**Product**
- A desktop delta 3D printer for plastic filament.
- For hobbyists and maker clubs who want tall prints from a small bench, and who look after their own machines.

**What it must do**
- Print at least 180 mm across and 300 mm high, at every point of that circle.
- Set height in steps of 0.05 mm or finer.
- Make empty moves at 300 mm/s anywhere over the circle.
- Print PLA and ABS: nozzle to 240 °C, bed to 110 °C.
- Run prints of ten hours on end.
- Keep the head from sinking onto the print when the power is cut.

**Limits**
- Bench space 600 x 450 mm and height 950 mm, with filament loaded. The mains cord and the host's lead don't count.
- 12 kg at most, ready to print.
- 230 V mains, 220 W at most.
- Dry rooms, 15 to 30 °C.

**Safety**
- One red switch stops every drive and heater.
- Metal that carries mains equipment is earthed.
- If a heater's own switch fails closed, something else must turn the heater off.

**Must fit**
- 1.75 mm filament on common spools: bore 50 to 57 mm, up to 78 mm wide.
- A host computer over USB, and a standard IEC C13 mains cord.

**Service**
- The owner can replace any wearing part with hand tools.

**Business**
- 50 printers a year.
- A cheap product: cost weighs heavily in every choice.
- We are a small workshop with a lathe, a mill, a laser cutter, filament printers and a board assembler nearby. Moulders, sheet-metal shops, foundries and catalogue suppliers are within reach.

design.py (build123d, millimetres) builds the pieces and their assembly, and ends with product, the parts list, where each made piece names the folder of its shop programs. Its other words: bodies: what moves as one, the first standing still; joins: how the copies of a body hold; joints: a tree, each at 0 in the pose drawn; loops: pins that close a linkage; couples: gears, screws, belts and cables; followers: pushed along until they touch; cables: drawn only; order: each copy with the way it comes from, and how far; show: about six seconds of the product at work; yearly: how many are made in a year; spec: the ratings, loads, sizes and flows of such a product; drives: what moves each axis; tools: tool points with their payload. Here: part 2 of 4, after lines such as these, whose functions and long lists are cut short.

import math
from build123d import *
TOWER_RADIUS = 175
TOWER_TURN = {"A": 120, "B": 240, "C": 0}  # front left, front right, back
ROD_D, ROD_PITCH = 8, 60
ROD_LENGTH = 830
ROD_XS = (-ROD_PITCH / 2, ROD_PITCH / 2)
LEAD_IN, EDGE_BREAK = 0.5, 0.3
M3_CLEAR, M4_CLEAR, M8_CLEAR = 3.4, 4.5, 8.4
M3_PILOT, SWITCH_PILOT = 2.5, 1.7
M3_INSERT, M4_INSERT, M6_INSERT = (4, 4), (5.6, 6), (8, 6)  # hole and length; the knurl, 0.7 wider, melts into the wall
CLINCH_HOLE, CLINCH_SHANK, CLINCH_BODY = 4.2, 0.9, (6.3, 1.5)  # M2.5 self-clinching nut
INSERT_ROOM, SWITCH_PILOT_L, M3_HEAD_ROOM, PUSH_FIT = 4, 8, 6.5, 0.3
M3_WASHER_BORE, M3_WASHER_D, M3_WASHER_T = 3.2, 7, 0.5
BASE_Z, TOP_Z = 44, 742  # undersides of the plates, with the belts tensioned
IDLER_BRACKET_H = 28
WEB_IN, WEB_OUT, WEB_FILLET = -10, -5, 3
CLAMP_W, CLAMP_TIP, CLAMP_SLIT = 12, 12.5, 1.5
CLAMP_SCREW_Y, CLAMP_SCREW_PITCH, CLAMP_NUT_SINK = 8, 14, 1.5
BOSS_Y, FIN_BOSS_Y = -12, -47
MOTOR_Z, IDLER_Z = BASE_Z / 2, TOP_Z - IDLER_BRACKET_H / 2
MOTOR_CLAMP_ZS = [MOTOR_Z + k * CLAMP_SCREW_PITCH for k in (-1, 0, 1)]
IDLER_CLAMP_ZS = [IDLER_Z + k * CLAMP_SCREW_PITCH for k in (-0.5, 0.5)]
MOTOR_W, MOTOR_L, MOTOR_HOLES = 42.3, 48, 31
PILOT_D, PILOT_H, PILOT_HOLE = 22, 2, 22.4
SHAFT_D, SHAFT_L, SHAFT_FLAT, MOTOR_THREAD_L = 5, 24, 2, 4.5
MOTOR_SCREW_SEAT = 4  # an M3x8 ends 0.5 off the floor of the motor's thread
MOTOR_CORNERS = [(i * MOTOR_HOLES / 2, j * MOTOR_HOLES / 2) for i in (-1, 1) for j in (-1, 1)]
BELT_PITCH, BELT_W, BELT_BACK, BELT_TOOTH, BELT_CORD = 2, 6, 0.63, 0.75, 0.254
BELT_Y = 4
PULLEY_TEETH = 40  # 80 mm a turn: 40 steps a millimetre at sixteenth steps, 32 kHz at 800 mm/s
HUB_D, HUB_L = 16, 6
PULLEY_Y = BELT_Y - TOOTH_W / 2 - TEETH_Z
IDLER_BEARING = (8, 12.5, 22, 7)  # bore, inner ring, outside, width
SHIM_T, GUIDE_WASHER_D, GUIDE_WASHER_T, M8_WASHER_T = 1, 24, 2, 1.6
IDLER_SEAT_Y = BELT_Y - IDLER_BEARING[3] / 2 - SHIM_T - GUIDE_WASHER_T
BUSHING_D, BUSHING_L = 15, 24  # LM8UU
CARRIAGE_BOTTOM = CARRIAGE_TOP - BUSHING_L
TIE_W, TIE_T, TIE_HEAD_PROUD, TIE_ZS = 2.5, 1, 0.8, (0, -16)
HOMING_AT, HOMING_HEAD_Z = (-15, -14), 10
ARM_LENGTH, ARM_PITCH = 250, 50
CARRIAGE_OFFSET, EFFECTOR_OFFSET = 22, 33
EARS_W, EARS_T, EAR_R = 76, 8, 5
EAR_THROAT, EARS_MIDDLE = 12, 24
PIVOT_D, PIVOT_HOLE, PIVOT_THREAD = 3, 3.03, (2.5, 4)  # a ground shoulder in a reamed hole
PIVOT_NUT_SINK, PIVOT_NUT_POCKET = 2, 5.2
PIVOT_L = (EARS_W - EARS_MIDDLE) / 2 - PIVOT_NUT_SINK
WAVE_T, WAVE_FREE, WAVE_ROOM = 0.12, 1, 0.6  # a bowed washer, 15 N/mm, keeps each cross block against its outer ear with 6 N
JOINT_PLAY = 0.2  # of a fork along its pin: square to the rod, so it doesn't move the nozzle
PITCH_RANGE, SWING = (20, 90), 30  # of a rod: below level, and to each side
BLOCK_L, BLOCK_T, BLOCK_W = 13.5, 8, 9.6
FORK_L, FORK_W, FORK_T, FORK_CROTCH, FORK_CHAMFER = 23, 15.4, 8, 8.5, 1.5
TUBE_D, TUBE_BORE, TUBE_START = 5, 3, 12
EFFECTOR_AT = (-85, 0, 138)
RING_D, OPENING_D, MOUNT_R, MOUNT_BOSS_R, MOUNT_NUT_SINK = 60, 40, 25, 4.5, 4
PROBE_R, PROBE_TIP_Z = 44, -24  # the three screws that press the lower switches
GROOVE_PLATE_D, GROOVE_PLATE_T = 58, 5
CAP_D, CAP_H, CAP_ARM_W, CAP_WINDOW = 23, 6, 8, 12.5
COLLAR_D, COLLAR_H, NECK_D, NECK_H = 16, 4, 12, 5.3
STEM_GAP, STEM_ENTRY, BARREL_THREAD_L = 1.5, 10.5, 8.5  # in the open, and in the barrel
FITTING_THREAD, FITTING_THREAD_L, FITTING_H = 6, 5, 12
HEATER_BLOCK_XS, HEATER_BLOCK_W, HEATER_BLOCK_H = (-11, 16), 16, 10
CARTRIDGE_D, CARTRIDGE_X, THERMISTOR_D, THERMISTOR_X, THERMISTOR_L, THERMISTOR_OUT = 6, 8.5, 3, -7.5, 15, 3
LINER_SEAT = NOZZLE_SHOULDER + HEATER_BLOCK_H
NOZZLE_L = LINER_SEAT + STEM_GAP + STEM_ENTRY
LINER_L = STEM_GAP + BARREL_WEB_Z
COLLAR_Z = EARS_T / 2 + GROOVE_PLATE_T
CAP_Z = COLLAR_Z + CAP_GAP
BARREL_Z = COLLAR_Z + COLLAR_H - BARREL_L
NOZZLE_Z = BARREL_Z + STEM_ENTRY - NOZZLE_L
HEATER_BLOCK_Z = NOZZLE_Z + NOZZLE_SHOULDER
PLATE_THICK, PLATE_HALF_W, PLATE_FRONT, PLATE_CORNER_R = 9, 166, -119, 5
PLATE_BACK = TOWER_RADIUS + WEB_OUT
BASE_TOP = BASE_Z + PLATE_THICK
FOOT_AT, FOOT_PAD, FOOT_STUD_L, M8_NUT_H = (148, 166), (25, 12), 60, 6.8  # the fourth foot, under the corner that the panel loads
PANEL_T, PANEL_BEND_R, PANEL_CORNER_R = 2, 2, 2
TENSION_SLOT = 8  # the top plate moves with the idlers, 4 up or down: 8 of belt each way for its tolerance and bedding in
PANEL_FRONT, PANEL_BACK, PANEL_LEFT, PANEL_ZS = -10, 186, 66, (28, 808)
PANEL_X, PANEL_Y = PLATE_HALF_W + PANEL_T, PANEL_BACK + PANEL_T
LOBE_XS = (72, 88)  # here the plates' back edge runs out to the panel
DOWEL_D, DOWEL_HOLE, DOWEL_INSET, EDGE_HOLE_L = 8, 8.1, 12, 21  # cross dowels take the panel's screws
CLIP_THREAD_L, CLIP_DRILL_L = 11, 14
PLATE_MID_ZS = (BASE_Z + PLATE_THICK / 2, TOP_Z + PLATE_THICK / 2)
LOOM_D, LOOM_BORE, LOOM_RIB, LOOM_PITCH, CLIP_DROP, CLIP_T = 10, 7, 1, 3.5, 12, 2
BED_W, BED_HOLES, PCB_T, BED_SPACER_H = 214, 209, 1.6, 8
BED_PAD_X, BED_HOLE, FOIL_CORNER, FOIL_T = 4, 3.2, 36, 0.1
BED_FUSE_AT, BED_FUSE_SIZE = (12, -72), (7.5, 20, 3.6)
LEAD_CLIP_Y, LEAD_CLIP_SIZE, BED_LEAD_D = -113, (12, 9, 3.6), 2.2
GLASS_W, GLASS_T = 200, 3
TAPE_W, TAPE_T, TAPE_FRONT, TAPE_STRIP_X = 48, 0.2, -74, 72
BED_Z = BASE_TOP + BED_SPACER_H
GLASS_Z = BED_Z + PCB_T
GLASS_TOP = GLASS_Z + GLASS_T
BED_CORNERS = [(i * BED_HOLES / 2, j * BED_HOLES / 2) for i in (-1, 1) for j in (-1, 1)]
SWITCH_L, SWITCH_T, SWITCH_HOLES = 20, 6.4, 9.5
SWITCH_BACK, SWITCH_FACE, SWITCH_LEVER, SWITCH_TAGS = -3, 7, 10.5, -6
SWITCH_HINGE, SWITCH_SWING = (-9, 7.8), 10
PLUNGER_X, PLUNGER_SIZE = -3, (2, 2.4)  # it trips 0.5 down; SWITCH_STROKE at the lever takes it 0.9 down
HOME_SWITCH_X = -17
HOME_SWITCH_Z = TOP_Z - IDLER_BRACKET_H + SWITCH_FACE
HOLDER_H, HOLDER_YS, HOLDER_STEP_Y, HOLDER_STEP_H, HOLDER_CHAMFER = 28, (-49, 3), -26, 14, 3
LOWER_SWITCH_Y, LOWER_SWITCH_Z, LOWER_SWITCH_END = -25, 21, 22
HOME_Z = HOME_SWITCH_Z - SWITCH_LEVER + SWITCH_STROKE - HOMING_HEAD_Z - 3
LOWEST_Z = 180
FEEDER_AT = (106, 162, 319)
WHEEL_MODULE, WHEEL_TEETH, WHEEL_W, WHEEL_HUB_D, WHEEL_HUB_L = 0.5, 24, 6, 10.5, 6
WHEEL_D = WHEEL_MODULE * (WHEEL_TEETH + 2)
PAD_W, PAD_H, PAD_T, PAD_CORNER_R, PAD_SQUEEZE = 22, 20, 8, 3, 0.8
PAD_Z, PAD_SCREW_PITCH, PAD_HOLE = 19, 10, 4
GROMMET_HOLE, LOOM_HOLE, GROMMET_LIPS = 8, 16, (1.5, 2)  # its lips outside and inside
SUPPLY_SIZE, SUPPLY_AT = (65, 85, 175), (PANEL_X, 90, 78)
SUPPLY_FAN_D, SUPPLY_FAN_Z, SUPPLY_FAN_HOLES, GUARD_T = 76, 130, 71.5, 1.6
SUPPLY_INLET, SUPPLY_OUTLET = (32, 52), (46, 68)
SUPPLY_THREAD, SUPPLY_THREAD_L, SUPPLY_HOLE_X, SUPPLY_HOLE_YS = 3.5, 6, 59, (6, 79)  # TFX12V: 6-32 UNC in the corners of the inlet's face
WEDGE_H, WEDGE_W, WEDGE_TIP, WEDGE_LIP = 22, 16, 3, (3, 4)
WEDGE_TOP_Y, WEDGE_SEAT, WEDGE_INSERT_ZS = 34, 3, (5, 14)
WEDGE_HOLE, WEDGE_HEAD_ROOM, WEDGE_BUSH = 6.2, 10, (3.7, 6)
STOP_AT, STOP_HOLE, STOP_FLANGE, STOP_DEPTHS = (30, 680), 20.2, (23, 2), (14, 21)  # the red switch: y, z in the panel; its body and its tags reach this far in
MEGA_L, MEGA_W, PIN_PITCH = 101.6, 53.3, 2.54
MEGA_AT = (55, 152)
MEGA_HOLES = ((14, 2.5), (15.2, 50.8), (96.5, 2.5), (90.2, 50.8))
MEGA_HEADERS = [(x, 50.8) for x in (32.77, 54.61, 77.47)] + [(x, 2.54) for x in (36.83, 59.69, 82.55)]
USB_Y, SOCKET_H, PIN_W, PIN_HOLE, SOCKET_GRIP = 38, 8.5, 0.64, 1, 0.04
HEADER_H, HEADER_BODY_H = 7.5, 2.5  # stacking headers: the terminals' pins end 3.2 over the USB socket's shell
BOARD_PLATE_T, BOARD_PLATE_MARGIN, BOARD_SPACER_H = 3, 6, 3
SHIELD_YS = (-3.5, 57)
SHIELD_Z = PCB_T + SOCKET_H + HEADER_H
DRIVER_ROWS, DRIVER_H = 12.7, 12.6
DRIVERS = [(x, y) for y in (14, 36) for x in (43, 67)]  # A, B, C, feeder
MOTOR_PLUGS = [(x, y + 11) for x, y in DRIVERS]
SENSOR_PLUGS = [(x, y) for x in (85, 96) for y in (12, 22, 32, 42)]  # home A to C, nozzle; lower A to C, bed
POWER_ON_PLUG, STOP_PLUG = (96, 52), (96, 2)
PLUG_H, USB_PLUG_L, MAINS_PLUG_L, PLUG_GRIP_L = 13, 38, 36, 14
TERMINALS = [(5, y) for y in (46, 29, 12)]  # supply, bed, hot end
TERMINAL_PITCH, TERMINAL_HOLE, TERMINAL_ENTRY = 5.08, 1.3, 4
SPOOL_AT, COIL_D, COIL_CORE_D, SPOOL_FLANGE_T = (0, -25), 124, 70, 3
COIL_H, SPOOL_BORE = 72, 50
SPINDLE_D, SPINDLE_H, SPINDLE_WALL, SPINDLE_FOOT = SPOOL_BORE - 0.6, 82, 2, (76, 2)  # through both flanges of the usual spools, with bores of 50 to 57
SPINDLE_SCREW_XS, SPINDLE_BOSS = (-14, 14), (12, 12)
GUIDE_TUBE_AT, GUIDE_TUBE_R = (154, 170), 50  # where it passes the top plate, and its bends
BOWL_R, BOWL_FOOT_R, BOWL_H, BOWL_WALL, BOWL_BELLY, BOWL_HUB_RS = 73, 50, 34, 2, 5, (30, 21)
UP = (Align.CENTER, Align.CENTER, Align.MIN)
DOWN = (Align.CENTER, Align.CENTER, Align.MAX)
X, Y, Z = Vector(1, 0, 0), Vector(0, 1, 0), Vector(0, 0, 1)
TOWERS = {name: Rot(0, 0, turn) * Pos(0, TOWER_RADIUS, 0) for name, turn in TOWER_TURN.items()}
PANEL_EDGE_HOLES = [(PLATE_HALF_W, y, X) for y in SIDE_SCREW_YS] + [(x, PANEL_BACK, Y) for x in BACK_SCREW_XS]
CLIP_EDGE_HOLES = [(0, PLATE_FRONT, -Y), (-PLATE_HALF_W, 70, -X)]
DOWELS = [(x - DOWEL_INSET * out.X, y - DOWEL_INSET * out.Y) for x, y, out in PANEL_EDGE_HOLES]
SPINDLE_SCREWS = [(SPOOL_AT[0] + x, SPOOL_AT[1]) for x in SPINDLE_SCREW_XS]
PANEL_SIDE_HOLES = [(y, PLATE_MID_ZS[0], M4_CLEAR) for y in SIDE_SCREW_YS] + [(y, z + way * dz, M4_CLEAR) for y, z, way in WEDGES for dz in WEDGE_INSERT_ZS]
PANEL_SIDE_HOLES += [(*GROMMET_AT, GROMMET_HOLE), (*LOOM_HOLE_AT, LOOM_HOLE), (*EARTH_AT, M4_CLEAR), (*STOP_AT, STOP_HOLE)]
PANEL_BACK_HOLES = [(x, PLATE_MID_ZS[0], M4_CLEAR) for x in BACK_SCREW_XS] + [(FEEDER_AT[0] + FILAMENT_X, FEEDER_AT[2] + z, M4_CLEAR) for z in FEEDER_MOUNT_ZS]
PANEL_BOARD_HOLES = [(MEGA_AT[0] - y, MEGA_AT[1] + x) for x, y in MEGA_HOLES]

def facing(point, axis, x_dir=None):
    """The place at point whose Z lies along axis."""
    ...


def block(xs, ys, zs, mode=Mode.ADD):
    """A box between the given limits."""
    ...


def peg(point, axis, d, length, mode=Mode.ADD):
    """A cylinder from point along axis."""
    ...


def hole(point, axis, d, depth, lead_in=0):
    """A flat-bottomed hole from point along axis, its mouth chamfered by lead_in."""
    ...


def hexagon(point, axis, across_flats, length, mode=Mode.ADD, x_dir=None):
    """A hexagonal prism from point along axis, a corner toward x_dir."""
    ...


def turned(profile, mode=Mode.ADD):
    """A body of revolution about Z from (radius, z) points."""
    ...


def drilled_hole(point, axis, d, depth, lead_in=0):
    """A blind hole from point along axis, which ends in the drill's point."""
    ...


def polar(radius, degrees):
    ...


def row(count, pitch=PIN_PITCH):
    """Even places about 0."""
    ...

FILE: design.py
def make_drive_wheel():
    """Straight involute teeth bite the filament."""
    pitch_r = WHEEL_MODULE * WHEEL_TEETH / 2
    base_r, root_r = pitch_r * math.cos(math.radians(20)), pitch_r - 1.25 * WHEEL_MODULE
    involute = lambda r: math.degrees(math.tan(a := math.acos(base_r / r)) - a)
    half = lambda r: 90 / WHEEL_TEETH + involute(pitch_r) - involute(max(r, base_r))
    with BuildPart() as wheel:
        with BuildSketch(mode=Mode.PRIVATE) as tooth:
            with BuildLine():
                for side in (-1, 1):
                    Polyline((0, 0), polar(base_r, side * half(base_r)))
                    ThreePointArc(*[polar(r, side * half(r)) for r in (base_r, pitch_r, WHEEL_D / 2)])
                Line(*[polar(WHEEL_D / 2, side * half(WHEEL_D / 2)) for side in (-1, 1)])
            make_face()
        with BuildSketch(Plane.XY.offset(WHEEL_HUB_L)):
            Circle(root_r)
            with PolarLocations(0, WHEEL_TEETH):
                add(tooth.sketch)
        extrude(amount=WHEEL_W)
        peg((0, 0, 0), Z, WHEEL_HUB_D, WHEEL_HUB_L)
        hole((0, 0, 0), Z, SHAFT_D, WHEEL_HUB_L + WHEEL_W)
        hole((0, 0, WHEEL_HUB_L / 2), X, 3, WHEEL_HUB_D)  # M3
    return wheel.part


def make_pressure_pad():
    with BuildPart() as pad:
        with BuildSketch():
            RectangleRounded(PAD_W, PAD_H, PAD_CORNER_R)
            with GridLocations(PAD_SCREW_PITCH, 0, 2, 1):
                Circle(PAD_HOLE / 2, mode=Mode.SUBTRACT)
        extrude(amount=PAD_T)
    return pad.part


# ---------------------------------------------------------------- plates, panel, bed

def tower_point(tower, x, y, z=0):
    return (TOWERS[tower] * Pos(x, y, z)).position


def plate_outline(screw_ys):
    """Both plates: the front corners are cut off along the towers' webs, and the rear right one reaches out to the panel."""
    web = TOWER_RADIUS + WEB_OUT
    cos, sin = polar(1, TOWER_TURN["B"] + 90)
    front = [((web - sin * PLATE_FRONT) / cos, PLATE_FRONT), (PLATE_HALF_W, (web - cos * PLATE_HALF_W) / sin)]
    back = [(PLATE_HALF_W, PANEL_BACK), (LOBE_XS[1], PANEL_BACK), (LOBE_XS[0], PLATE_BACK), (-PLATE_HALF_W, PLATE_BACK)]
    with BuildSketch() as outline:
        Polygon(*front, *back, *[(-x, y) for x, y in reversed(front)], align=None)
        fillet(outline.vertices(), PLATE_CORNER_R)
        with Locations([tower_point(t, x, y) for t in TOWERS for x in ROD_XS for y in screw_ys]):
            Circle(M4_CLEAR / 2, mode=Mode.SUBTRACT)
        with Locations(DOWELS):
            Circle(DOWEL_HOLE / 2, mode=Mode.SUBTRACT)
    return outline.sketch


def make_base_plate():
    with BuildPart() as plate:
        extrude(plate_outline((BOSS_Y, FIN_BOSS_Y)), PLATE_THICK)
        for x, y, out in PANEL_EDGE_HOLES:
            drilled_hole((x, y, PLATE_THICK / 2), -out, M4_CLEAR, EDGE_HOLE_L)
        for corner in BED_CORNERS:
            hole((*corner, 0), Z, M3_CLEAR, PLATE_THICK)
        hole((*FOOT_AT, 0), Z, M8_CLEAR, PLATE_THICK)
    return plate.part


def make_top_plate():
    with BuildPart() as plate:
        extrude(plate_outline((BOSS_Y,)), PLATE_THICK)
        for x, y, out in PANEL_EDGE_HOLES:
            drilled_hole((x, y, PLATE_THICK / 2), -out, M4_CLEAR, EDGE_HOLE_L)
        for x, y, out in CLIP_EDGE_HOLES:
            hole((x, y, PLATE_THICK / 2), -out, 3, CLIP_THREAD_L)  # M3
            hole((x, y, PLATE_THICK / 2), -out, M3_PILOT, CLIP_DRILL_L)
        for spot in SPINDLE_SCREWS:
            hole((*spot, 0), Z, M4_CLEAR, PLATE_THICK)
        hole((*GUIDE_TUBE_AT, 0), Z, FITTING_THREAD, PLATE_THICK)  # M6
    return plate.part


def make_foot():
    """Levelling foot; its pad stands on the table."""
    with BuildPart() as foot:
        peg((0, 0, 0), Z, *FOOT_PAD)
        peg((0, 0, FOOT_PAD[1]), Z, 8, FOOT_STUD_L)  # M8
    return foot.part


def make_cross_dowel():
    """Its thread lies along X; the slot turns it into line."""
    with BuildPart() as dowel:
        Cylinder(DOWEL_D / 2, PLATE_THICK)
        chamfer(dowel.edges().filter_by(GeomType.CIRCLE), EDGE_BREAK)
        hole((-DOWEL_D, 0, 0), X, 4, 2 * DOWEL_D)  # M4
        with Locations((0, 0, PLATE_THICK / 2)):
            Box(DOWEL_D, 1, 1, align=DOWN, mode=Mode.SUBTRACT)
    return dowel.part


def make_spool_spindle():
    """The spool turns on it and rubs on its foot, which keeps the spool from running on: 1.5 N at the filament."""
    r, (foot_d, foot_h) = SPINDLE_D / 2, SPINDLE_FOOT
    with BuildPart() as spindle:
        turned([(0, 0), (foot_d / 2, 0), (foot_d / 2, foot_h), (r, foot_h), (r, SPINDLE_H - 1), (r - 1, SPINDLE_H), (r - SPINDLE_WALL, SPINDLE_H), (r - SPINDLE_WALL, foot_h), (0, foot_h)])
        for x in SPINDLE_SCREW_XS:
            peg((x, 0, 0), Z, *SPINDLE_BOSS)
            hole((x, 0, 0), Z, M4_INSERT[0], SPINDLE_BOSS[1])
    return spindle.part


def make_panel():
    """One bend, round the rear right corner of the plates."""
    with BuildPart() as panel:
        with BuildSketch(Plane.XY.offset(PANEL_ZS[0])) as plan:
            Polygon((PLATE_HALF_W, PANEL_FRONT), (PANEL_X, PANEL_FRONT), (PANEL_X, PANEL_Y), (PANEL_LEFT, PANEL_Y), (PANEL_LEFT, PANEL_BACK), (PLATE_HALF_W, PANEL_BACK), align=None)
            fillet(plan.vertices().sort_by_distance((PLATE_HALF_W, PANEL_BACK))[0], PANEL_BEND_R)
            fillet(plan.vertices().sort_by_distance((PANEL_X, PANEL_Y))[0], PANEL_BEND_R + PANEL_T)
        extrude(amount=PANEL_ZS[1] - PANEL_ZS[0])
        ends = panel.edges().filter_by(GeomType.LINE).filter_by(lambda e: abs(e.length - PANEL_T) < 0.01)
        fillet(ends, PANEL_CORNER_R)
        for y, z, d in PANEL_SIDE_HOLES + [(y, z, CLINCH_HOLE) for y, z in PANEL_BOARD_HOLES]:
            hole((PANEL_X, y, z), -X, d, PANEL_T)
        for x, z, d in PANEL_BACK_HOLES:
            hole((x, PANEL_Y, z), -Y, d, PANEL_T)
        for x, y, out in PANEL_EDGE_HOLES:
            with BuildSketch(Plane((x, y, PLATE_MID_ZS[1]), x_dir=Z, z_dir=out)):
                SlotCenterToCenter(TENSION_SLOT, M4_CLEAR)
            extrude(amount=PANEL_T, mode=Mode.SUBTRACT)
    return panel.part


def make_switch_holder():
    """It forks round a smooth rod at X = 0, and reaches in over the bed."""
    with BuildPart() as holder:
        with BuildSketch(Plane.YZ):
            inner, outer = HOLDER_YS
            Polygon((outer, 0), (outer, HOLDER_H), (inner + HOLDER_CHAMFER, HOLDER_H), (inner, HOLDER_H - HOLDER_CHAMFER), (inner, HOLDER_STEP_H), (HOLDER_STEP_Y, HOLDER_STEP_H), (HOLDER_STEP_Y, 0), align=None)
        extrude(amount=CLAMP_W / 2, both=True)
        with BuildSketch():
            with Locations((0, ROD_D / 2)):
                SlotCenterToCenter(ROD_D, ROD_D + 2 * JOINT_PLAY, rotation=90)
            with Locations((0, BOSS_Y)):
                Circle(M4_CLEAR / 2)
        extrude(amount=HOLDER_H, mode=Mode.SUBTRACT)
        for y in row(2, SWITCH_HOLES):
            hole((-CLAMP_W / 2, LOWER_SWITCH_Y + y, LOWER_SWITCH_Z), X, SWITCH_PILOT, SWITCH_PILOT_L)
    return holder.part


def make_bed_heater():
    with BuildPart() as board:
        with BuildSketch():
            Rectangle(BED_W, BED_W)
            with Locations(BED_CORNERS):
                Circle(BED_HOLE / 2, mode=Mode.SUBTRACT)
        extrude(amount=PCB_T)
    return board.part


def make_bed_thermistor():
    """Stuck under the middle of the heater; its leads leave toward -Y."""
    with BuildPart() as thermistor:
        Box(4, 12, 1, align=DOWN)
    return thermistor.part


def make_bed_fuse():
    """Stuck under the heater with 200 C silicone, in its plus lead; both its leads leave toward -Y.
    Under a bed at 110 C, with overshoot and its own heat, it reaches 120 and so stays below its holding temperature."""
    with BuildPart() as fuse:
        Box(*BED_FUSE_SIZE, align=DOWN)
        fillet(fuse.edges().filter_by(Axis.Y), 1)
    return fuse.part


def make_bed_foil():
    """It throws the heater's glow back."""
    with BuildPart() as foil:
        with BuildSketch() as sheet:
            Rectangle(BED_W, BED_W)
            chamfer(sheet.vertices(), FOIL_CORNER)
        extrude(amount=FOIL_T)
    return foil.part


def make_lead_clip():
    """It grips the heater's two leads, so that a pull stays off their pads."""
    with BuildPart() as clip:
        Box(*LEAD_CLIP_SIZE, align=UP)
        with Locations((0, 0, LEAD_CLIP_SIZE[2] / 2)):
            Box(2 * BED_LEAD_D, LEAD_CLIP_SIZE[1], BED_LEAD_D, mode=Mode.SUBTRACT)
    return clip.part


def make_glass():
    with BuildPart() as glass:
        with BuildSketch():
            RectangleRounded(GLASS_W, GLASS_W, 3)
        extrude(amount=GLASS_T)
    return glass.part


def make_bed_tape():
    """The print surface: four widths side by side. The outer two end where the strips that hold the glass begin."""
    edge = GLASS_W / 2 - 1
    with BuildPart() as tape:
        with BuildSketch():
            Polygon((-TAPE_W, -edge), (TAPE_W, -edge), (TAPE_W, TAPE_FRONT), (2 * TAPE_W, TAPE_FRONT), (2 * TAPE_W, edge), (-2 * TAPE_W, edge), (-2 * TAPE_W, TAPE_FRONT), (-TAPE_W, TAPE_FRONT), align=None)
        extrude(amount=TAPE_T)
    return tape.part


def make_tape_strip():
    """It runs from the glass over the heater's edge and down the base plate's."""
    under = [(TAPE_FRONT, GLASS_TOP), (-GLASS_W / 2, GLASS_TOP), (-BED_W / 2, GLASS_Z), (PLATE_FRONT, BASE_TOP), (PLATE_FRONT, BASE_Z)]
    over = [(y - TAPE_T * (k > 0), z + TAPE_T * (k < 4)) for k, (y, z) in enumerate(under)]
    with BuildPart() as strip:
        with BuildSketch(Plane.YZ):
            Polygon(*over, *reversed(under), align=None)
        extrude(amount=TAPE_W / 2, both=True)
    return strip.part


# ---------------------------------------------------------------- electrics

def make_motor():
    """NEMA 17: end caps with small corners, and a stack with larger ones. Z = 0 is its face."""
    with BuildPart() as motor:
        for top, bottom, corner in ((0, -8, 4), (-8, 10 - MOTOR_L, 6.5), (10 - MOTOR_L, -MOTOR_L, 4)):
            with BuildSketch(Plane.XY.offset(top)) as section:
                Rectangle(MOTOR_W, MOTOR_W)
                chamfer(section.vertices(), corner)
            extrude(amount=bottom - top)
        peg((0, 0, 0), Z, PILOT_D, PILOT_H)
        block((-5, 5), (MOTOR_W / 2, MOTOR_W / 2 + 5), (-MOTOR_L, 6 - MOTOR_L))  # lead outlet
        hole((0, 0, PILOT_H), -Z, SHAFT_D + 0.06, MOTOR_L + PILOT_H)
        hole((0, 0, -8), -Z, 26, MOTOR_L - 18)
        for corner in MOTOR_CORNERS:
            hole((*corner, 0), -Z, 3, MOTOR_THREAD_L)
    return motor.part


def make_rotor():
    with BuildPart() as rotor:
        peg((0, 0, SHAFT_L), -Z, SHAFT_D, SHAFT_L + MOTOR_L + 8)
        chamfer(rotor.edges().filter_by(GeomType.CIRCLE), 0.3)
        peg((0, 0, -8.1), -Z, 25.6, MOTOR_L - 18.2)
        block((SHAFT_FLAT, SHAFT_D), (-SHAFT_D, SHAFT_D), (PILOT_H + 2, SHAFT_L), Mode.SUBTRACT)
    return rotor.part


def make_switch_lever():
    """With the plunger that it rests on."""
    (x, y), tip, t = SWITCH_HINGE, -SWITCH_HINGE[0], 0.3
    with BuildPart() as lever:
        with BuildSketch(Plane.XY.offset(SWITCH_T / 2)):
            Polygon((x, y), (tip / 2, SWITCH_LEVER - t), (tip, SWITCH_LEVER - t), (tip, SWITCH_LEVER), (tip / 2, SWITCH_LEVER), (x, y + t), align=None)
        extrude(amount=2, both=True)
        with Locations((PLUNGER_X, SWITCH_FACE + 0.8, SWITCH_T / 2)):
            Box(PLUNGER_SIZE[0], 2.6, PLUNGER_SIZE[1])
    return lever.part


def make_switch(case_end=0):
    """Microswitch, its lever toward +Y. With case_end, a longer case covers its tags."""
    with BuildPart() as switch:
        with BuildSketch():
            with Locations((-SWITCH_L / 2, SWITCH_BACK - 3 * bool(case_end))):
                RectangleRounded(SWITCH_L / 2 + (case_end or SWITCH_L / 2), SWITCH_FACE - SWITCH_BACK + 3 * bool(case_end), 0.6, align=Align.MIN)
            with GridLocations(SWITCH_HOLES, 0, 2, 1):
                Circle(1.2, mode=Mode.SUBTRACT)
        extrude(amount=SWITCH_T)
        block((SWITCH_HINGE[0] - 0.5, SWITCH_HINGE[0] + 0.5), (SWITCH_FACE, SWITCH_HINGE[1]), (1.2, 5.2))
        with Locations((PLUNGER_X, SWITCH_FACE, SWITCH_T / 2)):
            Box(PLUNGER_SIZE[0] + 0.8, 4, PLUNGER_SIZE[1] + 0.2, mode=Mode.SUBTRACT)
        for x in () if case_end else row(3, 7.5):
            block((x - 0.3, x + 0.3), (SWITCH_TAGS, SWITCH_BACK), (1.8, 4.6))
    return switch.part


def make_supply():
    """TFX case with its fan, mains inlet, switch and vents."""
    w, d, h = SUPPLY_SIZE
    fan = Vector(w, d / 2, SUPPLY_FAN_Z)
    with BuildPart() as supply:
        Box(w, d, h, align=Align.MIN)
        fillet(supply.edges().filter_by(Axis.Z), 1.5)
        hole(fan, -X, SUPPLY_FAN_D, 14)
        peg(fan - X * 14, X, 30, 12)
        with BuildSketch(Plane(fan - X * 14, x_dir=Y, z_dir=X)):
            with PolarLocations(24, 7):
                Ellipse(13, 6, rotation=35)
        extrude(amount=9)
        for y in row(2, SUPPLY_FAN_HOLES):
            for z in row(2, SUPPLY_FAN_HOLES):
                hole(fan + (0, y, z), -X, 3, 8)
        x, y = SUPPLY_INLET
        block((x - 10, x + 10), (y - 14, y + 14), (0, 16), Mode.SUBTRACT)  # IEC C14
        block((x - 7, x + 7), (y - 30, y - 20), (-3, 0))  # switch
        for k in row(7, 8):
            block((w - 14, w - 4), (d / 2 + k - 2, d / 2 + k + 2), (0, 3), Mode.SUBTRACT)
        peg((*SUPPLY_OUTLET, h), Z, 14, 3)
        for y in SUPPLY_HOLE_YS:
            hole((SUPPLY_HOLE_X, y, 0), Z, SUPPLY_THREAD, SUPPLY_THREAD_L)
    return supply.part

def make_fan_guard():
    with BuildPart() as guard:
        with BuildSketch():
            for r in range(38, 6, -6):
                Circle(r + 0.8)
                Circle(r - 0.8, mode=Mode.SUBTRACT)
            for turn in (45, -45):
                Rectangle(SUPPLY_FAN_HOLES * math.sqrt(2), 1.6, rotation=turn)
            with GridLocations(SUPPLY_FAN_HOLES, SUPPLY_FAN_HOLES, 2, 2):
                Circle(3.6)
                Circle(M3_CLEAR / 2, mode=Mode.SUBTRACT)
        extrude(amount=GUARD_T)
    return guard.part


def make_supply_bracket():
    """A wedge between the panel (X = 0) and an end of the supply (Z = 0), with a lip over the case's edge. The lower two are screwed to the case."""
    case, (lip_t, lip_h) = SUPPLY_SIZE[0], WEDGE_LIP
    with BuildPart() as wedge:
        with BuildSketch(Plane.XZ):
            Polygon((0, 0), (case, 0), (case, -lip_h), (case + lip_t, -lip_h), (case + lip_t, WEDGE_TIP), (WEDGE_TIP, WEDGE_H), (0, WEDGE_H), align=None)
        extrude(amount=WEDGE_W / 2, both=True)
        hole((SUPPLY_HOLE_X, 0, 0), Z, WEDGE_HOLE, WEDGE_H)
        hole((SUPPLY_HOLE_X, 0, WEDGE_SEAT), Z, WEDGE_HEAD_ROOM, WEDGE_H)
        for z in WEDGE_INSERT_ZS:
            hole((0, 0, z), X, M4_INSERT[0], M4_INSERT[1] + INSERT_ROOM)
    return wedge.part


def make_stop_switch():
    """Round rocker switch. Z = 0 is the panel's outer face, and two catches hold it from behind."""
    body_l, tags_l = STOP_DEPTHS
    catch = STOP_HOLE / 2 + 0.4
    with BuildPart() as switch:
        peg((0, 0, 0), Z, *STOP_FLANGE)
        peg((0, 0, 0), -Z, STOP_HOLE - 0.2, body_l)
        block((-catch, catch), (-2, 2), (-PANEL_T - 3, -PANEL_T))
        with BuildSketch(Plane.YZ):
            Polygon((-8, 1), (8, 1), (8, 3), (0, 4), (-8, 7), align=None)
        extrude(amount=5, both=True)
        for x in row(2, 7):
            block((x - 0.4, x + 0.4), (-2.4, 2.4), (-tags_l, -body_l))
    return switch.part


def make_board_plate():
    with BuildPart() as plate:
        with BuildSketch():
            with Locations((MEGA_L / 2, MEGA_W / 2)):
                RectangleRounded(MEGA_L + 2 * BOARD_PLATE_MARGIN, MEGA_W + 2 * BOARD_PLATE_MARGIN, 3)
            with Locations(MEGA_HOLES):
                Circle(1.5, mode=Mode.SUBTRACT)
        extrude(amount=BOARD_PLATE_T)
    return plate.part


def make_controller():
    """Mega 2560 board with its sockets."""
    top = PCB_T + SOCKET_H
    with BuildPart() as mega:
        Box(MEGA_L, MEGA_W, PCB_T, align=Align.MIN)
        block((-6.3, 9.7), (USB_Y - 6, USB_Y + 6), (PCB_T, 12.5))
        block((-6.3, 2), (USB_Y - 4, USB_Y + 4), (3.5, 10.5), Mode.SUBTRACT)
        block((-1.8, 11.4), (3.3, 12.2), (PCB_T, 12.5))
        block((48, 62), (20, 34), (PCB_T, 2.7))
        block((92.7, 97.8), (6.4, 52), (PCB_T, top))
        for x, y in MEGA_HEADERS:
            block((x - 4 * PIN_PITCH, x + 4 * PIN_PITCH), (y - PIN_PITCH / 2, y + PIN_PITCH / 2), (PCB_T, top))
        with Locations([(x + dx, y, top) for x, y in MEGA_HEADERS for dx in row(8)]):
            Box(PIN_W - SOCKET_GRIP, PIN_W, 7, align=DOWN, mode=Mode.SUBTRACT)
        for x, y in MEGA_HOLES:
            hole((x, y, 0), Z, 3.2, PCB_T)
    return mega.part


def make_shield():
    """The bare board, with the holes of the parts that are pieces of their own."""
    pins = [(x + dx, y) for x, y in MEGA_HEADERS for dx in row(8)]
    pins += [(x + dx, y + dy) for x, y in DRIVERS for dx in row(8) for dy in row(2, DRIVER_ROWS)]
    pins += [(x + dx, y) for x, y in MOTOR_PLUGS for dx in row(4)] + [(x + dx, y) for x, y in (*SENSOR_PLUGS, POWER_ON_PLUG, STOP_PLUG) for dx in row(2)]
    with BuildPart() as shield:
        with BuildSketch():
            with Locations((0, SHIELD_YS[0])):
                Rectangle(MEGA_L, SHIELD_YS[1] - SHIELD_YS[0], align=Align.MIN)
            with Locations(pins):
                Circle(PIN_HOLE / 2, mode=Mode.SUBTRACT)
            with Locations([(x, y + dy) for x, y in TERMINALS for dy in row(2, TERMINAL_PITCH)]):
                Circle(TERMINAL_HOLE / 2, mode=Mode.SUBTRACT)
        extrude(amount=PCB_T)
    return shield.part


def solder_pins(places, width=PIN_W, length=3):
    with Locations(places):
        Box(width, width, length, align=DOWN)


def make_pin_header():
    """Z = 0 lies on the shield's underside; Z points to the controller."""
    with BuildPart() as header:
        with Locations((0, 0, 0), (0, 0, HEADER_H - HEADER_BODY_H)):
            Box(8 * PIN_PITCH, PIN_PITCH, HEADER_BODY_H, align=UP)
        solder_pins([(x, 0) for x in row(8)])
        with Locations([(x, 0) for x in row(8)]):
            Box(PIN_W, PIN_W, HEADER_H + 6, align=UP)
    return header.part


def make_driver():
    """A4988 module on its two socket strips."""
    with BuildPart() as driver:
        with Locations([(0, y) for y in row(2, DRIVER_ROWS)]):
            Box(8 * PIN_PITCH, PIN_PITCH, DRIVER_H - PCB_T, align=UP)
        with Locations((0, 0, DRIVER_H)):
            Box(8 * PIN_PITCH, DRIVER_ROWS + PIN_PITCH, PCB_T, align=DOWN)
        peg((7.5, 0, DRIVER_H), Z, 3, 1.2)  # current trimmer
        solder_pins([(x, y) for x in row(8) for y in row(2, DRIVER_ROWS)])
    return driver.part


def make_driver_sink():
    with BuildPart() as sink:
        Box(9, 9, 1.5, align=UP)
        with Locations([(x, 0) for x in row(4, 2.7)]):
            Box(0.9, 9, 5, align=UP)
    return sink.part


def make_plug(ways):
    """A keyed header with its plug in it."""
    with BuildPart() as plug:
        Box(ways * PIN_PITCH, 4.8, PLUG_H, align=UP)
        block((-ways * PIN_PITCH / 2 + 1, ways * PIN_PITCH / 2 - 1), (-3, -2.4), (0, 8))
        for x in row(ways):
            hole((x, 0, PLUG_H), -Z, 1.9, 4)
        solder_pins([(x, 0) for x in row(ways)])
    return plug.part


def make_terminal():
    """Two-way screw terminal; the wires enter from -X."""
    with BuildPart() as terminal:
        with BuildSketch(Plane.XZ):
            Polygon((-4.5, 0), (4.5, 0), (4.5, 9), (2.5, 13), (-2.5, 13), (-4.5, 9), align=None)
        extrude(amount=TERMINAL_PITCH, both=True)
        for y in row(2, TERMINAL_PITCH):
            hole((-4.5, y, TERMINAL_ENTRY), X, 3.2, 5)
            hole((0, y, 13), -Z, 3.6, 3)
        solder_pins([(0, y) for y in row(2, TERMINAL_PITCH)], 0.8, 3.5)
    return terminal.part


def make_cord_plug(tongue, grip, length, cord_d):
    """A moulded plug: its tongue (x, y, depth) goes into the socket at Z = 0."""
    with BuildPart() as plug:
        Box(tongue[0] + SOCKET_GRIP, *tongue[1:], align=DOWN)
        with BuildSketch():
            RectangleRounded(*grip, 2)
        extrude(amount=length - 8)
        with Locations((0, 0, length - 8)):
            Cone(min(grip) / 2 - 1, min(grip) / 2 - 2.5, 8, align=UP)
        hole((0, 0, length), -Z, cord_d, PLUG_GRIP_L)
    return plug.part


def make_grommet(hole_d, bore):
    with BuildPart() as grommet:
        Cylinder(hole_d / 2, PANEL_T, align=DOWN)
        peg((0, 0, 0), Z, hole_d + 3, GROMMET_LIPS[0])
        with Locations((0, 0, -PANEL_T)):
            Cone(hole_d / 2 - 0.5, hole_d / 2 + 0.8, GROMMET_LIPS[1], align=DOWN)
        hole((0, 0, 2), -Z, bore, PANEL_T + 5)
    return grommet.part


def make_loom_clip():
    """P-clip on a plate's edge at Z = 0; Y is up, and the loom runs along X."""
    with BuildPart() as clip:
        with BuildSketch(Plane.YZ):
            with Locations((-CLIP_DROP, 0)):
                Circle(LOOM_D / 2 + 1.2)
                Rectangle(CLIP_DROP + 5, CLIP_T, align=Align.MIN)
                Circle(LOOM_D / 2 + 0.2, mode=Mode.SUBTRACT)
        extrude(amount=5.5, both=True)
        hole((0, 0, 0), Z, M3_CLEAR, CLIP_T)
    return clip.part


def sections(route, step):
    """Planes about a step apart, square to a smooth route and not twisted about it."""
    path = Spline(*route)
    count, side, planes = max(round(path.length / step), 1), Vector(1, 2, 3), []
    for k in range(count + 1):
        ahead = path.tangent_at(k / count)
        side = (side - ahead * side.dot(ahead)).normalized()
        planes.append(Plane(path.position_at(k / count), x_dir=side, z_dir=ahead))
    return planes


def make_loom(route):
    """Corrugated loom as it lies: one skin runs out over the ribs and back through the bore. Its slit is shut and its bore smooth."""
    planes = sections(route, LOOM_PITCH / 2)
    ribs = [Wire.make_circle(LOOM_D / 2 - LOOM_RIB * (k % 2), plane) for k, plane in enumerate(planes)]
    bore = [Wire.make_circle(LOOM_BORE / 2, plane) for plane in (*planes[:0:-4], planes[0])]
    with BuildPart() as loom:
        add(Solid(Shell.make_loft([*ribs, *bore, ribs[0]], ruled=True)), clean=False)
    return loom.part


def make_loom_tie():
    with BuildPart() as tie:
        with BuildSketch():
            Circle(LOOM_D / 2 + TIE_T)
            Circle(LOOM_D / 2, mode=Mode.SUBTRACT)
        extrude(amount=TIE_W)
        block((LOOM_D / 2 + 0.2, LOOM_D / 2 + 4), (-2, 2), (-TIE_HEAD_PROUD, TIE_W + TIE_HEAD_PROUD))
    return tie.part


# ---------------------------------------------------------------- what it works on

def make_spool():
    t = SPOOL_FLANGE_T
    with BuildPart() as spool:
        peg((0, 0, 0), Z, COIL_D - 16, t)
        peg((0, 0, t), Z, COIL_CORE_D, COIL_H)
        hole((0, 0, t), Z, COIL_CORE_D - 2 * t, COIL_H)
        peg((0, 0, t + COIL_H), Z, COIL_D - 6, t)
        hole((0, 0, 0), Z, SPOOL_BORE, COIL_H + 2 * t)
    return spool.part


def make_filament_coil():
    turns = 24
    rise = COIL_H / turns
    radius = lambda k: COIL_D / 2 - 1 - 7 * (2 * k / turns - 1) ** 4
    with BuildPart() as coil:
        with BuildSketch(Plane.XZ):
            with BuildLine():
                for k in range(turns):
                    SagittaArc((radius(k), k * rise), (radius(k + 1), (k + 1) * rise), -0.8)
                Polyline((radius(turns), COIL_H), (COIL_CORE_D / 2, COIL_H), (COIL_CORE_D / 2, 0), (radius(0), 0))
            make_face()
        revolve(axis=Axis.Z)
    return coil.part


def make_bowl():
    """A pierced bowl with a hollow middle, as it comes off the bed."""
    (hub_low, hub_high), t = BOWL_HUB_RS, BOWL_WALL
    flare = lambda z: BOWL_FOOT_R + (BOWL_R - BOWL_FOOT_R) * z / BOWL_H + BOWL_BELLY
    with BuildPart() as bowl:
        with BuildSketch(Plane.XZ):
            with BuildLine():
                SagittaArc((BOWL_FOOT_R, 0), (BOWL_R, BOWL_H), -BOWL_BELLY)
                Line((BOWL_R, BOWL_H), (BOWL_R - t, BOWL_H))
                SagittaArc((BOWL_R - t, BOWL_H), (BOWL_FOOT_R, t), BOWL_BELLY - t / 4)
                Polyline((BOWL_FOOT_R, t), (hub_low, t), (hub_high, BOWL_H - 3), (hub_high - t, BOWL_H - 3), (hub_low - t, 0), (BOWL_FOOT_R, 0))
            make_face()
        revolve(axis=Axis.Z)
        for z, d, count, start, radius in ((8, 9, 16, 0, flare(8)), (17, 11, 16, 0.5, flare(17)), (26, 12, 16, 0, flare(26)), (10, 7, 12, 0, hub_low - 3), (22, 7, 12, 0.5, hub_high + 2)):
            with Locations((0, 0, z)), PolarLocations(radius, count, start * 360 / count):
                Cylinder(d / 2, 16, rotation=(0, 90, 0), mode=Mode.SUBTRACT)
    return bowl.part


# ---------------------------------------------------------------- standard parts

SCREW_HEADS = {  # kind and thread: head diameter, head height, key
    ("cap", 2.5): (4.5, 2.5, 2), ("cap", 3): (5.5, 3, 2.5), ("cap", 4): (7, 4, 3),
    ("button", 3): (5.7, 1.65, 2), ("button", 4): (7.6, 2.2, 2.5), ("button", 2.2): (4.2, 1.8, 1.3), ("button", 3.5): (6.7, 1.9, 2)}


def make_screw(kind, d, length):
    head_d, head_h, key = SCREW_HEADS[kind, d]
    with BuildPart() as screw:
        if kind == "cap":
            Cylinder(head_d / 2, head_h, align=UP)
            chamfer(screw.edges().sort_by(Axis.Z)[-1], d / 10)
        else:
            with BuildSketch(Plane.XZ):
                with BuildLine():
                    rim, crown = (head_d / 2, 0.15 * head_h), (0.62 * key, head_h)
                    Polyline(crown, (0, head_h), (0, 0), (head_d / 2, 0), rim)
                    SagittaArc(rim, crown, -0.12 * head_h)
                make_face()
            revolve(axis=Axis.Z)
        Cylinder(d / 2, length, align=DOWN)
        chamfer(screw.edges().sort_by(Axis.Z)[0], d / 8)
        hexagon((0, 0, head_h), -Z, key, 0.55 * head_h, Mode.SUBTRACT)
    return screw.part


def make_shoulder_screw():
    """The nut is tightened on its shoulder, and so doesn't pinch the joint."""
    thread_d, thread_l = PIVOT_THREAD
    shank = make_screw("cap", PIVOT_D, PIVOT_L + 1)
    with BuildPart() as screw:
        add(shank)
        split(bisect_by=Plane.XY.offset(-PIVOT_L))
        peg((0, 0, -PIVOT_L), -Z, thread_d, thread_l)
        chamfer(screw.edges().sort_by(Axis.Z)[0], EDGE_BREAK)
    return screw.part


def make_clinch_nut():
    with BuildPart() as nut:
        peg((0, 0, 0), Z, *CLINCH_BODY)
        peg((0, 0, 0), -Z, CLINCH_HOLE, CLINCH_SHANK)
        hole((0, 0, CLINCH_BODY[1]), -Z, 2.5, CLINCH_BODY[1] + CLINCH_SHANK)
    return nut.part


def make_set_screw(length):
    with BuildPart() as screw:
        Cylinder(1.5, length, align=DOWN)
        chamfer(screw.edges().sort_by(Axis.Z)[0], 0.35)
        hexagon((0, 0, 0), -Z, 1.5, 1.9, Mode.SUBTRACT)
    return screw.part


def make_nut(d, across_flats, height, bolt=0, collar=0):
    """A nut, with a collar a lock nut, or with a length the bolt that has it for a head."""
    with BuildPart() as nut:
        hexagon((0, 0, 0), Z, across_flats, height)
        r = across_flats / 2
        turned([(0, 0), (r, 0), (1.2 * r, 0.15 * r), (1.2 * r, height - 0.15 * r), (r, height), (0, height)], Mode.INTERSECT)
        if collar:
            with Locations((0, 0, height)):
                Cone(0.95 * r, 0.8 * r, collar, align=UP)
        if bolt:
            Cylinder(d / 2, bolt, align=DOWN)
        else:
            hole((0, 0, 0), Z, d, height + collar)
    return nut.part


# ---------------------------------------------------------------- layout, in the order of assembly

PLACES, BODIES, JOINS, ORDER = {}, {"frame": []}, [], []
JOINTS, LOOPS, COUPLES, DRIVES, FOLLOWERS = [], [], [], [], []


def point(place, *xyz):
    return (place * Pos(*xyz)).position


def direction(place, way=Z):
    return point(place, *way) - place.position


def copy_of(piece, place, body="frame"):
    """Lists one more copy of a piece, and gives its name."""
    PLACES.setdefault(piece, []).append(place)
    name = f"{piece}-{len(PLACES[piece])}"
    BODIES.setdefault(body, []).append(name)
    return name


def put(steps, piece, place, travel=0, way=Z, body="frame", join=(), in_place=None):
    """Adds a copy and its step: it comes from way, in its own coordinates. join: (other copy, kind) pairs."""
    name = copy_of(piece, place, body)
    how = {"in_place": in_place} if in_place else {"from": direction(place, way), "travel": travel} if travel else {}
    steps.append({"put": [name], **how})
    JOINS.extend([name, other, kind] for other, kind in join)
    return name


def put_group(steps, name, group, way=Z, travel=10, path=None):
    """Adds what was built aside."""
    steps += [{"group": name, "steps": group}, {"put": [f"@{name}"], **({"path": path} if path else {"from": way, "travel": travel})}]


def put_insert(steps, piece, host, mouth, body="frame"):
    return put(steps, piece, mouth, 8, Z, body, [(host, "press")])


def hinge(name, on, moves, at, axis, **more):
    JOINTS.append({"name": name, "type": "hinge", "on": on, "moves": moves, "at": at, "axis": axis, **more})


def put_motor(steps, face, body, corners):
    """A stepper from behind its face, and its screws."""
    pair = [copy_of("Motor", face), copy_of("Rotor", face, body)]
    steps.append({"put": pair, "from": direction(face, -Z), "travel": SHAFT_L + 4})
    for corner in corners:
        put(steps, "Motor screw", face * Pos(*corner, MOTOR_SCREW_SEAT), 28)
    return pair


def put_bearing(steps, piece, place, body, way, travel):
    inner, outer = copy_of(f"{piece} inner ring", place), copy_of(f"{piece} outer ring", place, body)
    steps.append({"put": [inner, outer], "from": direction(place, way), "travel": travel})
    hinge(body, "frame", body, place.position, direction(place))
    return outer


def put_switch(steps, case, lever, place, body, way):
    """A microswitch, its lever and its two screws; gives the lever's name."""
    pair = [copy_of(case, place), copy_of(lever, place, body)]
    steps.append({"put": pair, "from": direction(place, way), "travel": 12})
    hinge(body, "frame", body, point(place, *SWITCH_HINGE, SWITCH_T / 2), direction(place, -Z), range=[0, SWITCH_SWING])
    for x in row(2, SWITCH_HOLES):
        put(steps, "Switch screw", place * facing((x, 0, SWITCH_T * (way.Z > 0)), way), 15)
    return pair[1]


def put_pivot(centre, out, free, body):
    """A wave washer, pushed in from the free side, and the screw that pins a cross block between its ears."""
    put(ORDER, "Wave washer", facing(centre - out * (BLOCK_L / 2 + WAVE_ROOM), out, Z), 10, X * free.Z, body)
    put(ORDER, "Pivot screw", facing(centre + out * (EARS_W - ARM_PITCH) / 2, out, Z), PIVOT_L + 6, body=body)


def put_clamp_parts(steps, piece, tower, heights):
    """The nuts or the screws across a bracket's two slits."""
    for x in ROD_XS:
        side = math.copysign(1, x)
        for z in heights:
            if piece == "M3 nut":
                put(steps, piece, TOWERS[tower] * facing((x - side * (CLAMP_W / 2 - CLAMP_NUT_SINK), CLAMP_SCREW_Y, z), -side * X, Z), 4)
            else:
                put(steps, piece, TOWERS[tower] * facing((x + side * CLAMP_W / 2, CLAMP_SCREW_Y, z), side * X), 22)


def carriage_heights(x, y, z):
    """The heights of the carriages' pivots that put the effector's at x, y, z."""
    radius = TOWER_RADIUS - CARRIAGE_OFFSET - EFFECTOR_OFFSET
    return {t: z + math.sqrt(ARM_LENGTH ** 2 - math.dist((x, y), polar(radius, turn + 90)) ** 2) for t, turn in TOWER_TURN.items()}


HEIGHTS = carriage_heights(*EFFECTOR_AT)
CARRIAGES = {t: TOWERS[t] * Pos(0, 0, HEIGHTS[t]) for t in TOWERS}
EFFECTOR, FEEDER, SUPPLY = Pos(*EFFECTOR_AT), Pos(*FEEDER_AT), Pos(*SUPPLY_AT)
HEATER = EFFECTOR * Pos(0, 0, HEATER_BLOCK_Z) * Rot(0, 0, 180)
BOARD_PLATE = facing((PANEL_X, *MEGA_AT), X, Z)
MEGA = BOARD_PLATE * Pos(0, 0, BOARD_PLATE_T + BOARD_SPACER_H)
SHIELD_TOP = MEGA * Pos(0, 0, SHIELD_Z + PCB_T)
HOME_SWITCHES = {t: TOWERS[t] * facing((HOME_SWITCH_X, WEB_IN - SWITCH_T, HOME_SWITCH_Z), Y) for t in TOWERS}
HOLDERS = {t: TOWERS[t] * Pos(ROD_XS[0], 0, BASE_TOP) for t in TOWERS}
LOWER_SWITCHES = {t: HOLDERS[t] * facing((-CLAMP_W / 2, LOWER_SWITCH_Y, LOWER_SWITCH_Z), -X, -Y) for t in TOWERS}
MOTOR_FACES = {t: TOWERS[t] * facing((0, WEB_IN, MOTOR_Z), Y, Z) for t in TOWERS}
FEEDER_FACE = FEEDER * facing((0, 0, 0), -X, -Y)
SPINDLE = Pos(*SPOOL_AT, TOP_Z + PLATE_THICK)
STOP = facing((PANEL_X, *STOP_AT), X)
BELT_DEGREES = 360 / (PULLEY_TEETH * BELT_PITCH)  # of the pulley, for a millimetre of the carriage


def lay_motor_end(t):
    tower, steps, turning = TOWERS[t], [], f"pulley {t}"
    bracket = put(steps, "Motor bracket", tower)
    for x in ROD_XS:
        for y in (BOSS_Y, FIN_BOSS_Y):
            put_insert(steps, "M4 insert", bracket, tower * Pos(x, y, BASE_Z))
    put_clamp_parts(steps, "M3 nut", t, MOTOR_CLAMP_ZS)
    motor = put_motor(steps, MOTOR_FACES[t], turning, MOTOR_CORNERS)
    hub = MOTOR_FACES[t] * Pos(0, 0, PULLEY_Y - WEB_IN)
    pulley = put(steps, "Pulley", hub, SHAFT_L, body=turning)
    put(steps, "Pulley set screw", hub * facing((SHAFT_FLAT + 6, 0, HUB_L / 2), X), 8, body=turning)  # on the shaft's flat, with thread lock
    put_group(ORDER, f"motor end {t}", steps)
    hinge(turning, "frame", turning, point(tower, 0, BELT_Y, MOTOR_Z), direction(tower, Y))
    # The motor holds 0.44 N m on 1.7 A in both phases; its driver gets 0.26 from it all day and 0.36 at its 2 A peak. Pitch radius 12.7.
    # Switched off, its detent holds 2 N at the belt, and the bushings' wipers add to that; the most that hangs there is 1.9 N.
    DRIVES.append({"joint": f"carriage {t}", "by": motor, "rated": 20, "peak": 28, "speed": 800})
    return bracket, pulley


def lay_base():
    base = put(ORDER, "Base plate", Pos(0, 0, BASE_Z), 20)
    for tower in TOWERS.values():
        put(ORDER, "Plate screw", tower * Pos(ROD_XS[1], BOSS_Y, BASE_TOP), 18)
        for x in ROD_XS:
            put(ORDER, "Plate screw", tower * Pos(x, FIN_BOSS_Y, BASE_TOP), 18)
    foot = []
    put(foot, "Foot", Pos(*FOOT_AT, 0))
    put(foot, "M8 nut", Pos(*FOOT_AT, BASE_Z - M8_WASHER_T - M8_NUT_H), 40)
    put(foot, "M8 washer", Pos(*FOOT_AT, BASE_Z - M8_WASHER_T), 32)
    put_group(ORDER, "fourth foot", foot, -Z, 30)
    put(ORDER, "M8 washer", Pos(*FOOT_AT, BASE_TOP), 21)
    put(ORDER, "M8 nut", Pos(*FOOT_AT, BASE_TOP + M8_WASHER_T), 19)
    put(ORDER, "Bed foil", Pos(0, 0, BASE_TOP), 5, join=[(base, "glue")])
    put(ORDER, "Lead clip", Pos(0, LEAD_CLIP_Y, BASE_TOP), 5, join=[(base, "glue")])
    for corner in BED_CORNERS:
        put(ORDER, "Bed spacer", Pos(*corner, BASE_TOP), 6)
    steps = []
    heater = put(steps, "Bed heater", Pos(0, 0, BED_Z))
    put(steps, "Bed thermistor", Pos(0, 0, BED_Z), 4, -Z, join=[(heater, "glue")])
    put(steps, "Bed fuse", Pos(*BED_FUSE_AT, BED_Z), 6, -Z, join=[(heater, "glue")])
    put_group(ORDER, "bed", steps, Z, 10)
    for corner in BED_CORNERS:
        put(ORDER, "Bed screw", Pos(*corner, GLASS_Z), 27)
        put(ORDER, "M3 washer", facing((*corner, BASE_Z), -Z), 8)
        put(ORDER, "Lock nut", facing((*corner, BASE_Z - M3_WASHER_T), -Z), 8)
    glass = put(ORDER, "Glass", Pos(0, 0, GLASS_Z), 10, join=[(heater, "rests")])
    tape = put(ORDER, "Bed tape", Pos(0, 0, GLASS_TOP), 5, join=[(glass, "glue")])
    for x in row(2, 2 * TAPE_STRIP_X):
        put(ORDER, "Tape strip", Pos(x, 0, 0), 12, Z - Y, join=[(glass, "glue"), (base, "glue")])
    return tape


def lay_rods(t, bracket):
    rods = [put(ORDER, "Smooth rod", TOWERS[t] * Pos(x, 0, 0), BASE_TOP + 5, join=[(bracket, "clamp")]) for x in ROD_XS]
    put_clamp_parts(ORDER, "Clamp screw", t, MOTOR_CLAMP_ZS)
    steps = []
    put(steps, "Switch holder", HOLDERS[t])
    lever = put_switch(steps, "Lower switch", "Lower lever", LOWER_SWITCHES[t], f"lower lever {t}", Z)
    put_group(ORDER, f"lower switch {t}", steps, Z, ROD_LENGTH - BASE_Z)
    put(ORDER, "Holder screw", HOLDERS[t] * Pos(0, BOSS_Y, HOLDER_H), 47)
    return rods, lever


def lay_carriage(t):
    place, body, steps = CARRIAGES[t], f"carriage {t}", []
    carriage = put(steps, "Carriage", place, body=body)
    for x in ROD_XS:
        side = math.copysign(1, x)
        put(steps, "Pivot nut", place * facing((side * (EARS_MIDDLE / 2 + PIVOT_NUT_SINK), -CARRIAGE_OFFSET, 0), -side * X), 6, body=body)
        bushing = put(steps, "Bushing", place * Pos(x, 0, CARRIAGE_BOTTOM), 12, Y, body)
        for z in TIE_ZS:
            put(steps, "Bushing tie", place * Pos(x, 0, z) * Rot(0, 90 - 90 * side, 0), body=body, join=[(bushing, "tie"), (carriage, "tie")], in_place="tied")
    screw = put(steps, "Homing screw", place * Pos(*HOMING_AT, HOMING_HEAD_Z), 12, body=body)
    put_group(ORDER, body, steps, Z, ROD_LENGTH - HEIGHTS[t] + BUSHING_L)
    JOINTS.append({"name": body, "type": "slide", "on": "frame", "moves": body, "at": place.position, "axis": Z, "range": [LOWEST_Z - HEIGHTS[t], HOME_Z - HEIGHTS[t]]})
    return carriage, screw


def lay_idler_end(t, rods, homing_screw):
    tower, steps = TOWERS[t], []
    on_bolt = lambda y, way=Y: tower * facing((0, y, IDLER_Z), way)
    bracket = put(steps, "Idler bracket", tower * Pos(0, 0, IDLER_Z), join=[(rod, "clamp") for rod in rods])
    for x in ROD_XS:
        put_insert(steps, "M4 insert", bracket, tower * Pos(x, BOSS_Y, TOP_Z))
    put_clamp_parts(steps, "M3 nut", t, IDLER_CLAMP_ZS)
    y = IDLER_SEAT_Y
    for piece, thickness in (("Guide washer", GUIDE_WASHER_T), ("Shim", SHIM_T), ("Idler", IDLER_BEARING[3]), ("Shim", SHIM_T), ("Guide washer", GUIDE_WASHER_T)):
        if piece == "Idler":
            idler = put_bearing(steps, piece, on_bolt(y), f"idler {t}", Z, 15)
        else:
            put(steps, piece, on_bolt(y), 16)
        y += thickness
    put(steps, "M8 washer", on_bolt(y), 12)
    put(steps, "Idler bolt", on_bolt(y + M8_WASHER_T), 37)
    put(steps, "M8 washer", on_bolt(WEB_IN, -Y), 15)
    put(steps, "M8 nut", on_bolt(WEB_IN - M8_WASHER_T, -Y), 14)  # with thread lock
    lever = put_switch(steps, "Home switch", "Switch lever", HOME_SWITCHES[t], f"home lever {t}", -Z)
    FOLLOWERS.append({"joint": f"home lever {t}", "between": [lever, homing_screw], "toward": -1})
    put_group(ORDER, f"idler end {t}", steps, Z, ROD_LENGTH - IDLER_Z + IDLER_BRACKET_H)
    return idler


def lay_belt(t, pulley, idler, carriage):
    body = f"carriage {t}"
    # One endless belt, woven through the carriage's posts; drawn as a standing loop and the bight of it that rides along
    belt = put(ORDER, "Belt", TOWERS[t], in_place="wound")
    bight = put(ORDER, "Belt bight", CARRIAGES[t], body=body, in_place="wound")
    put(ORDER, "Belt tie", CARRIAGES[t], body=body, join=[(carriage, "tie")], in_place="tied")
    put_clamp_parts(ORDER, "Idler clamp screw", t, IDLER_CLAMP_ZS)  # shut while the bracket is lifted with 50 N
    COUPLES.append({"follows": f"pulley {t}", "drive": body, "ratio": BELT_DEGREES, "between": [pulley, bight], "belt": belt})
    COUPLES.append({"follows": f"idler {t}", "drive": f"pulley {t}", "between": [idler, pulley], "belt": belt})


def lay_diagonal_rod(t, x, name):
    """Tube, two forks and two cross blocks, hung from the carriage; gives its lower pivot and the way outward there.
    All six rods cure stacked on the same two pins, ARM_LENGTH apart, which make them equal and clock their forks."""
    top = point(CARRIAGES[t], x, -CARRIAGE_OFFSET, 0)
    foot = point(EFFECTOR * Rot(0, 0, TOWER_TURN[t]), x, EFFECTOR_OFFSET, 0)
    pitch, along = direction(TOWERS[t], X), (foot - top).normalized()
    swing, out = pitch.cross(along).normalized(), pitch * math.copysign(1, x)
    rod, upper, lower, steps = f"rod {name}", f"upper block {name}", f"lower block {name}", []
    tube = put(steps, "Diagonal tube", facing(top, along.cross(swing), along), body=rod)
    for centre, way, cross in ((top, along, upper), (foot, -along, lower)):
        put(steps, "Fork", facing(centre, way.cross(swing), way), FORK_L - TUBE_START + 2, -X, rod, [(tube, "glue")])
        place = facing(centre, pitch.cross(swing), pitch)
        cross_block = put(steps, "Cross block", place, 14, Z * way.dot(along), cross)
        put(steps, "Fork pin", place * facing((0, 0, 0), -Y), FORK_W + 2, Z, cross, [(cross_block, "press")])
    put_group(ORDER, rod, steps, path=[-30 * Z, -X * (top + foot).X / 2, -330 * Y])
    put_pivot(top, out, Z, f"carriage {t}")
    below, aside = math.degrees(math.atan2(-along.Z, -along.dot(direction(TOWERS[t], Y)))), math.degrees(math.asin(along.dot(pitch)))
    pitches, swings = [angle - below for angle in PITCH_RANGE], [aside - SWING, aside + SWING]
    hinge(f"upper pitch {name}", f"carriage {t}", upper, top, pitch, range=pitches)
    hinge(f"upper swing {name}", upper, rod, top, swing, range=swings)
    hinge(f"lower swing {name}", rod, lower, foot, -swing, range=swings)
    if name == "C1":
        hinge(f"lower pitch {name}", lower, "effector", foot, -pitch, range=pitches)
    else:
        LOOPS.extend({"between": [lower, "effector"], "at": foot + pitch * k, "axis": pitch} for k in row(2, BLOCK_L - 2))
    return foot, out


def lay_effector(pivots, lower_levers):
    body, steps, hot = "effector", [], []
    on_axis = lambda z: EFFECTOR * Pos(0, 0, z)
    middle, front = HEATER_BLOCK_H / 2, HEATER_BLOCK_W / 2
    put(hot, "Heater block", HEATER, body=body)
    put(hot, "Nozzle", on_axis(NOZZLE_Z), NOZZLE_L, -Z, body)
    put(hot, "Heater cartridge", HEATER * facing((CARTRIDGE_X, -front, middle), Y), HEATER_BLOCK_W + 2, body=body)
    put(hot, "Block set screw", HEATER * facing((CARTRIDGE_X + CARTRIDGE_D / 2 + 4, 0, middle), X), 7, body=body)
    put(hot, "Nozzle thermistor", HEATER * facing((THERMISTOR_X, front + THERMISTOR_OUT - THERMISTOR_L, middle), Y), THERMISTOR_L + 2, body=body)
    put(hot, "Short set screw", HEATER * facing((THERMISTOR_X, 0, middle - THERMISTOR_D / 2 - 3), -Z), 6, body=body)
    put(hot, "Liner", on_axis(NOZZLE_Z + LINER_SEAT), STEM_ENTRY + 4, Z, body)
    put(hot, "Barrel", on_axis(BARREL_Z), LINER_L + 2, Z, body)
    put(hot, "Tube fitting", on_axis(COLLAR_Z + COLLAR_H), 9, Z, body)
    put(hot, "Groove plate", on_axis(EARS_T / 2), GROOVE_PLATE_D / 2 + NECK_D, Y, body)
    put(steps, "Effector", EFFECTOR, body=body)
    for t, turn in TOWER_TURN.items():
        side_of = EFFECTOR * Rot(0, 0, turn)
        for side in (-1, 1):
            put(steps, "Pivot nut", side_of * facing((side * (EARS_MIDDLE / 2 + PIVOT_NUT_SINK), EFFECTOR_OFFSET, 0), -side * X), 6, body=body)
        put(steps, "Lock nut", side_of * facing((0, MOUNT_R, MOUNT_NUT_SINK - EARS_T / 2), -Z), 6, body=body)
        probe = put(steps, "Probe screw", side_of * facing((*polar(PROBE_R, 150), PROBE_TIP_Z + 3), -Z), 12, body=body)
        FOLLOWERS.append({"joint": f"lower lever {t}", "between": [lower_levers[t], probe], "toward": -1})
    put_group(steps, "hot end", hot, Z, 50)
    cap = put(steps, "Hot end cap", on_axis(CAP_Z), COLLAR_H + FITTING_H + 2, Z, body)
    for turn in TOWER_TURN.values():
        put(steps, "Cap screw", EFFECTOR * Pos(*polar(MOUNT_R, turn + 90), CAP_Z + CAP_H), 22, body=body)
    put_group(ORDER, body, steps, path=[-32 * Z, -45 * Y, 90 * X - 205 * Y])
    for centre, out in pivots:
        put_pivot(centre, out, -Z, body)
    return cap
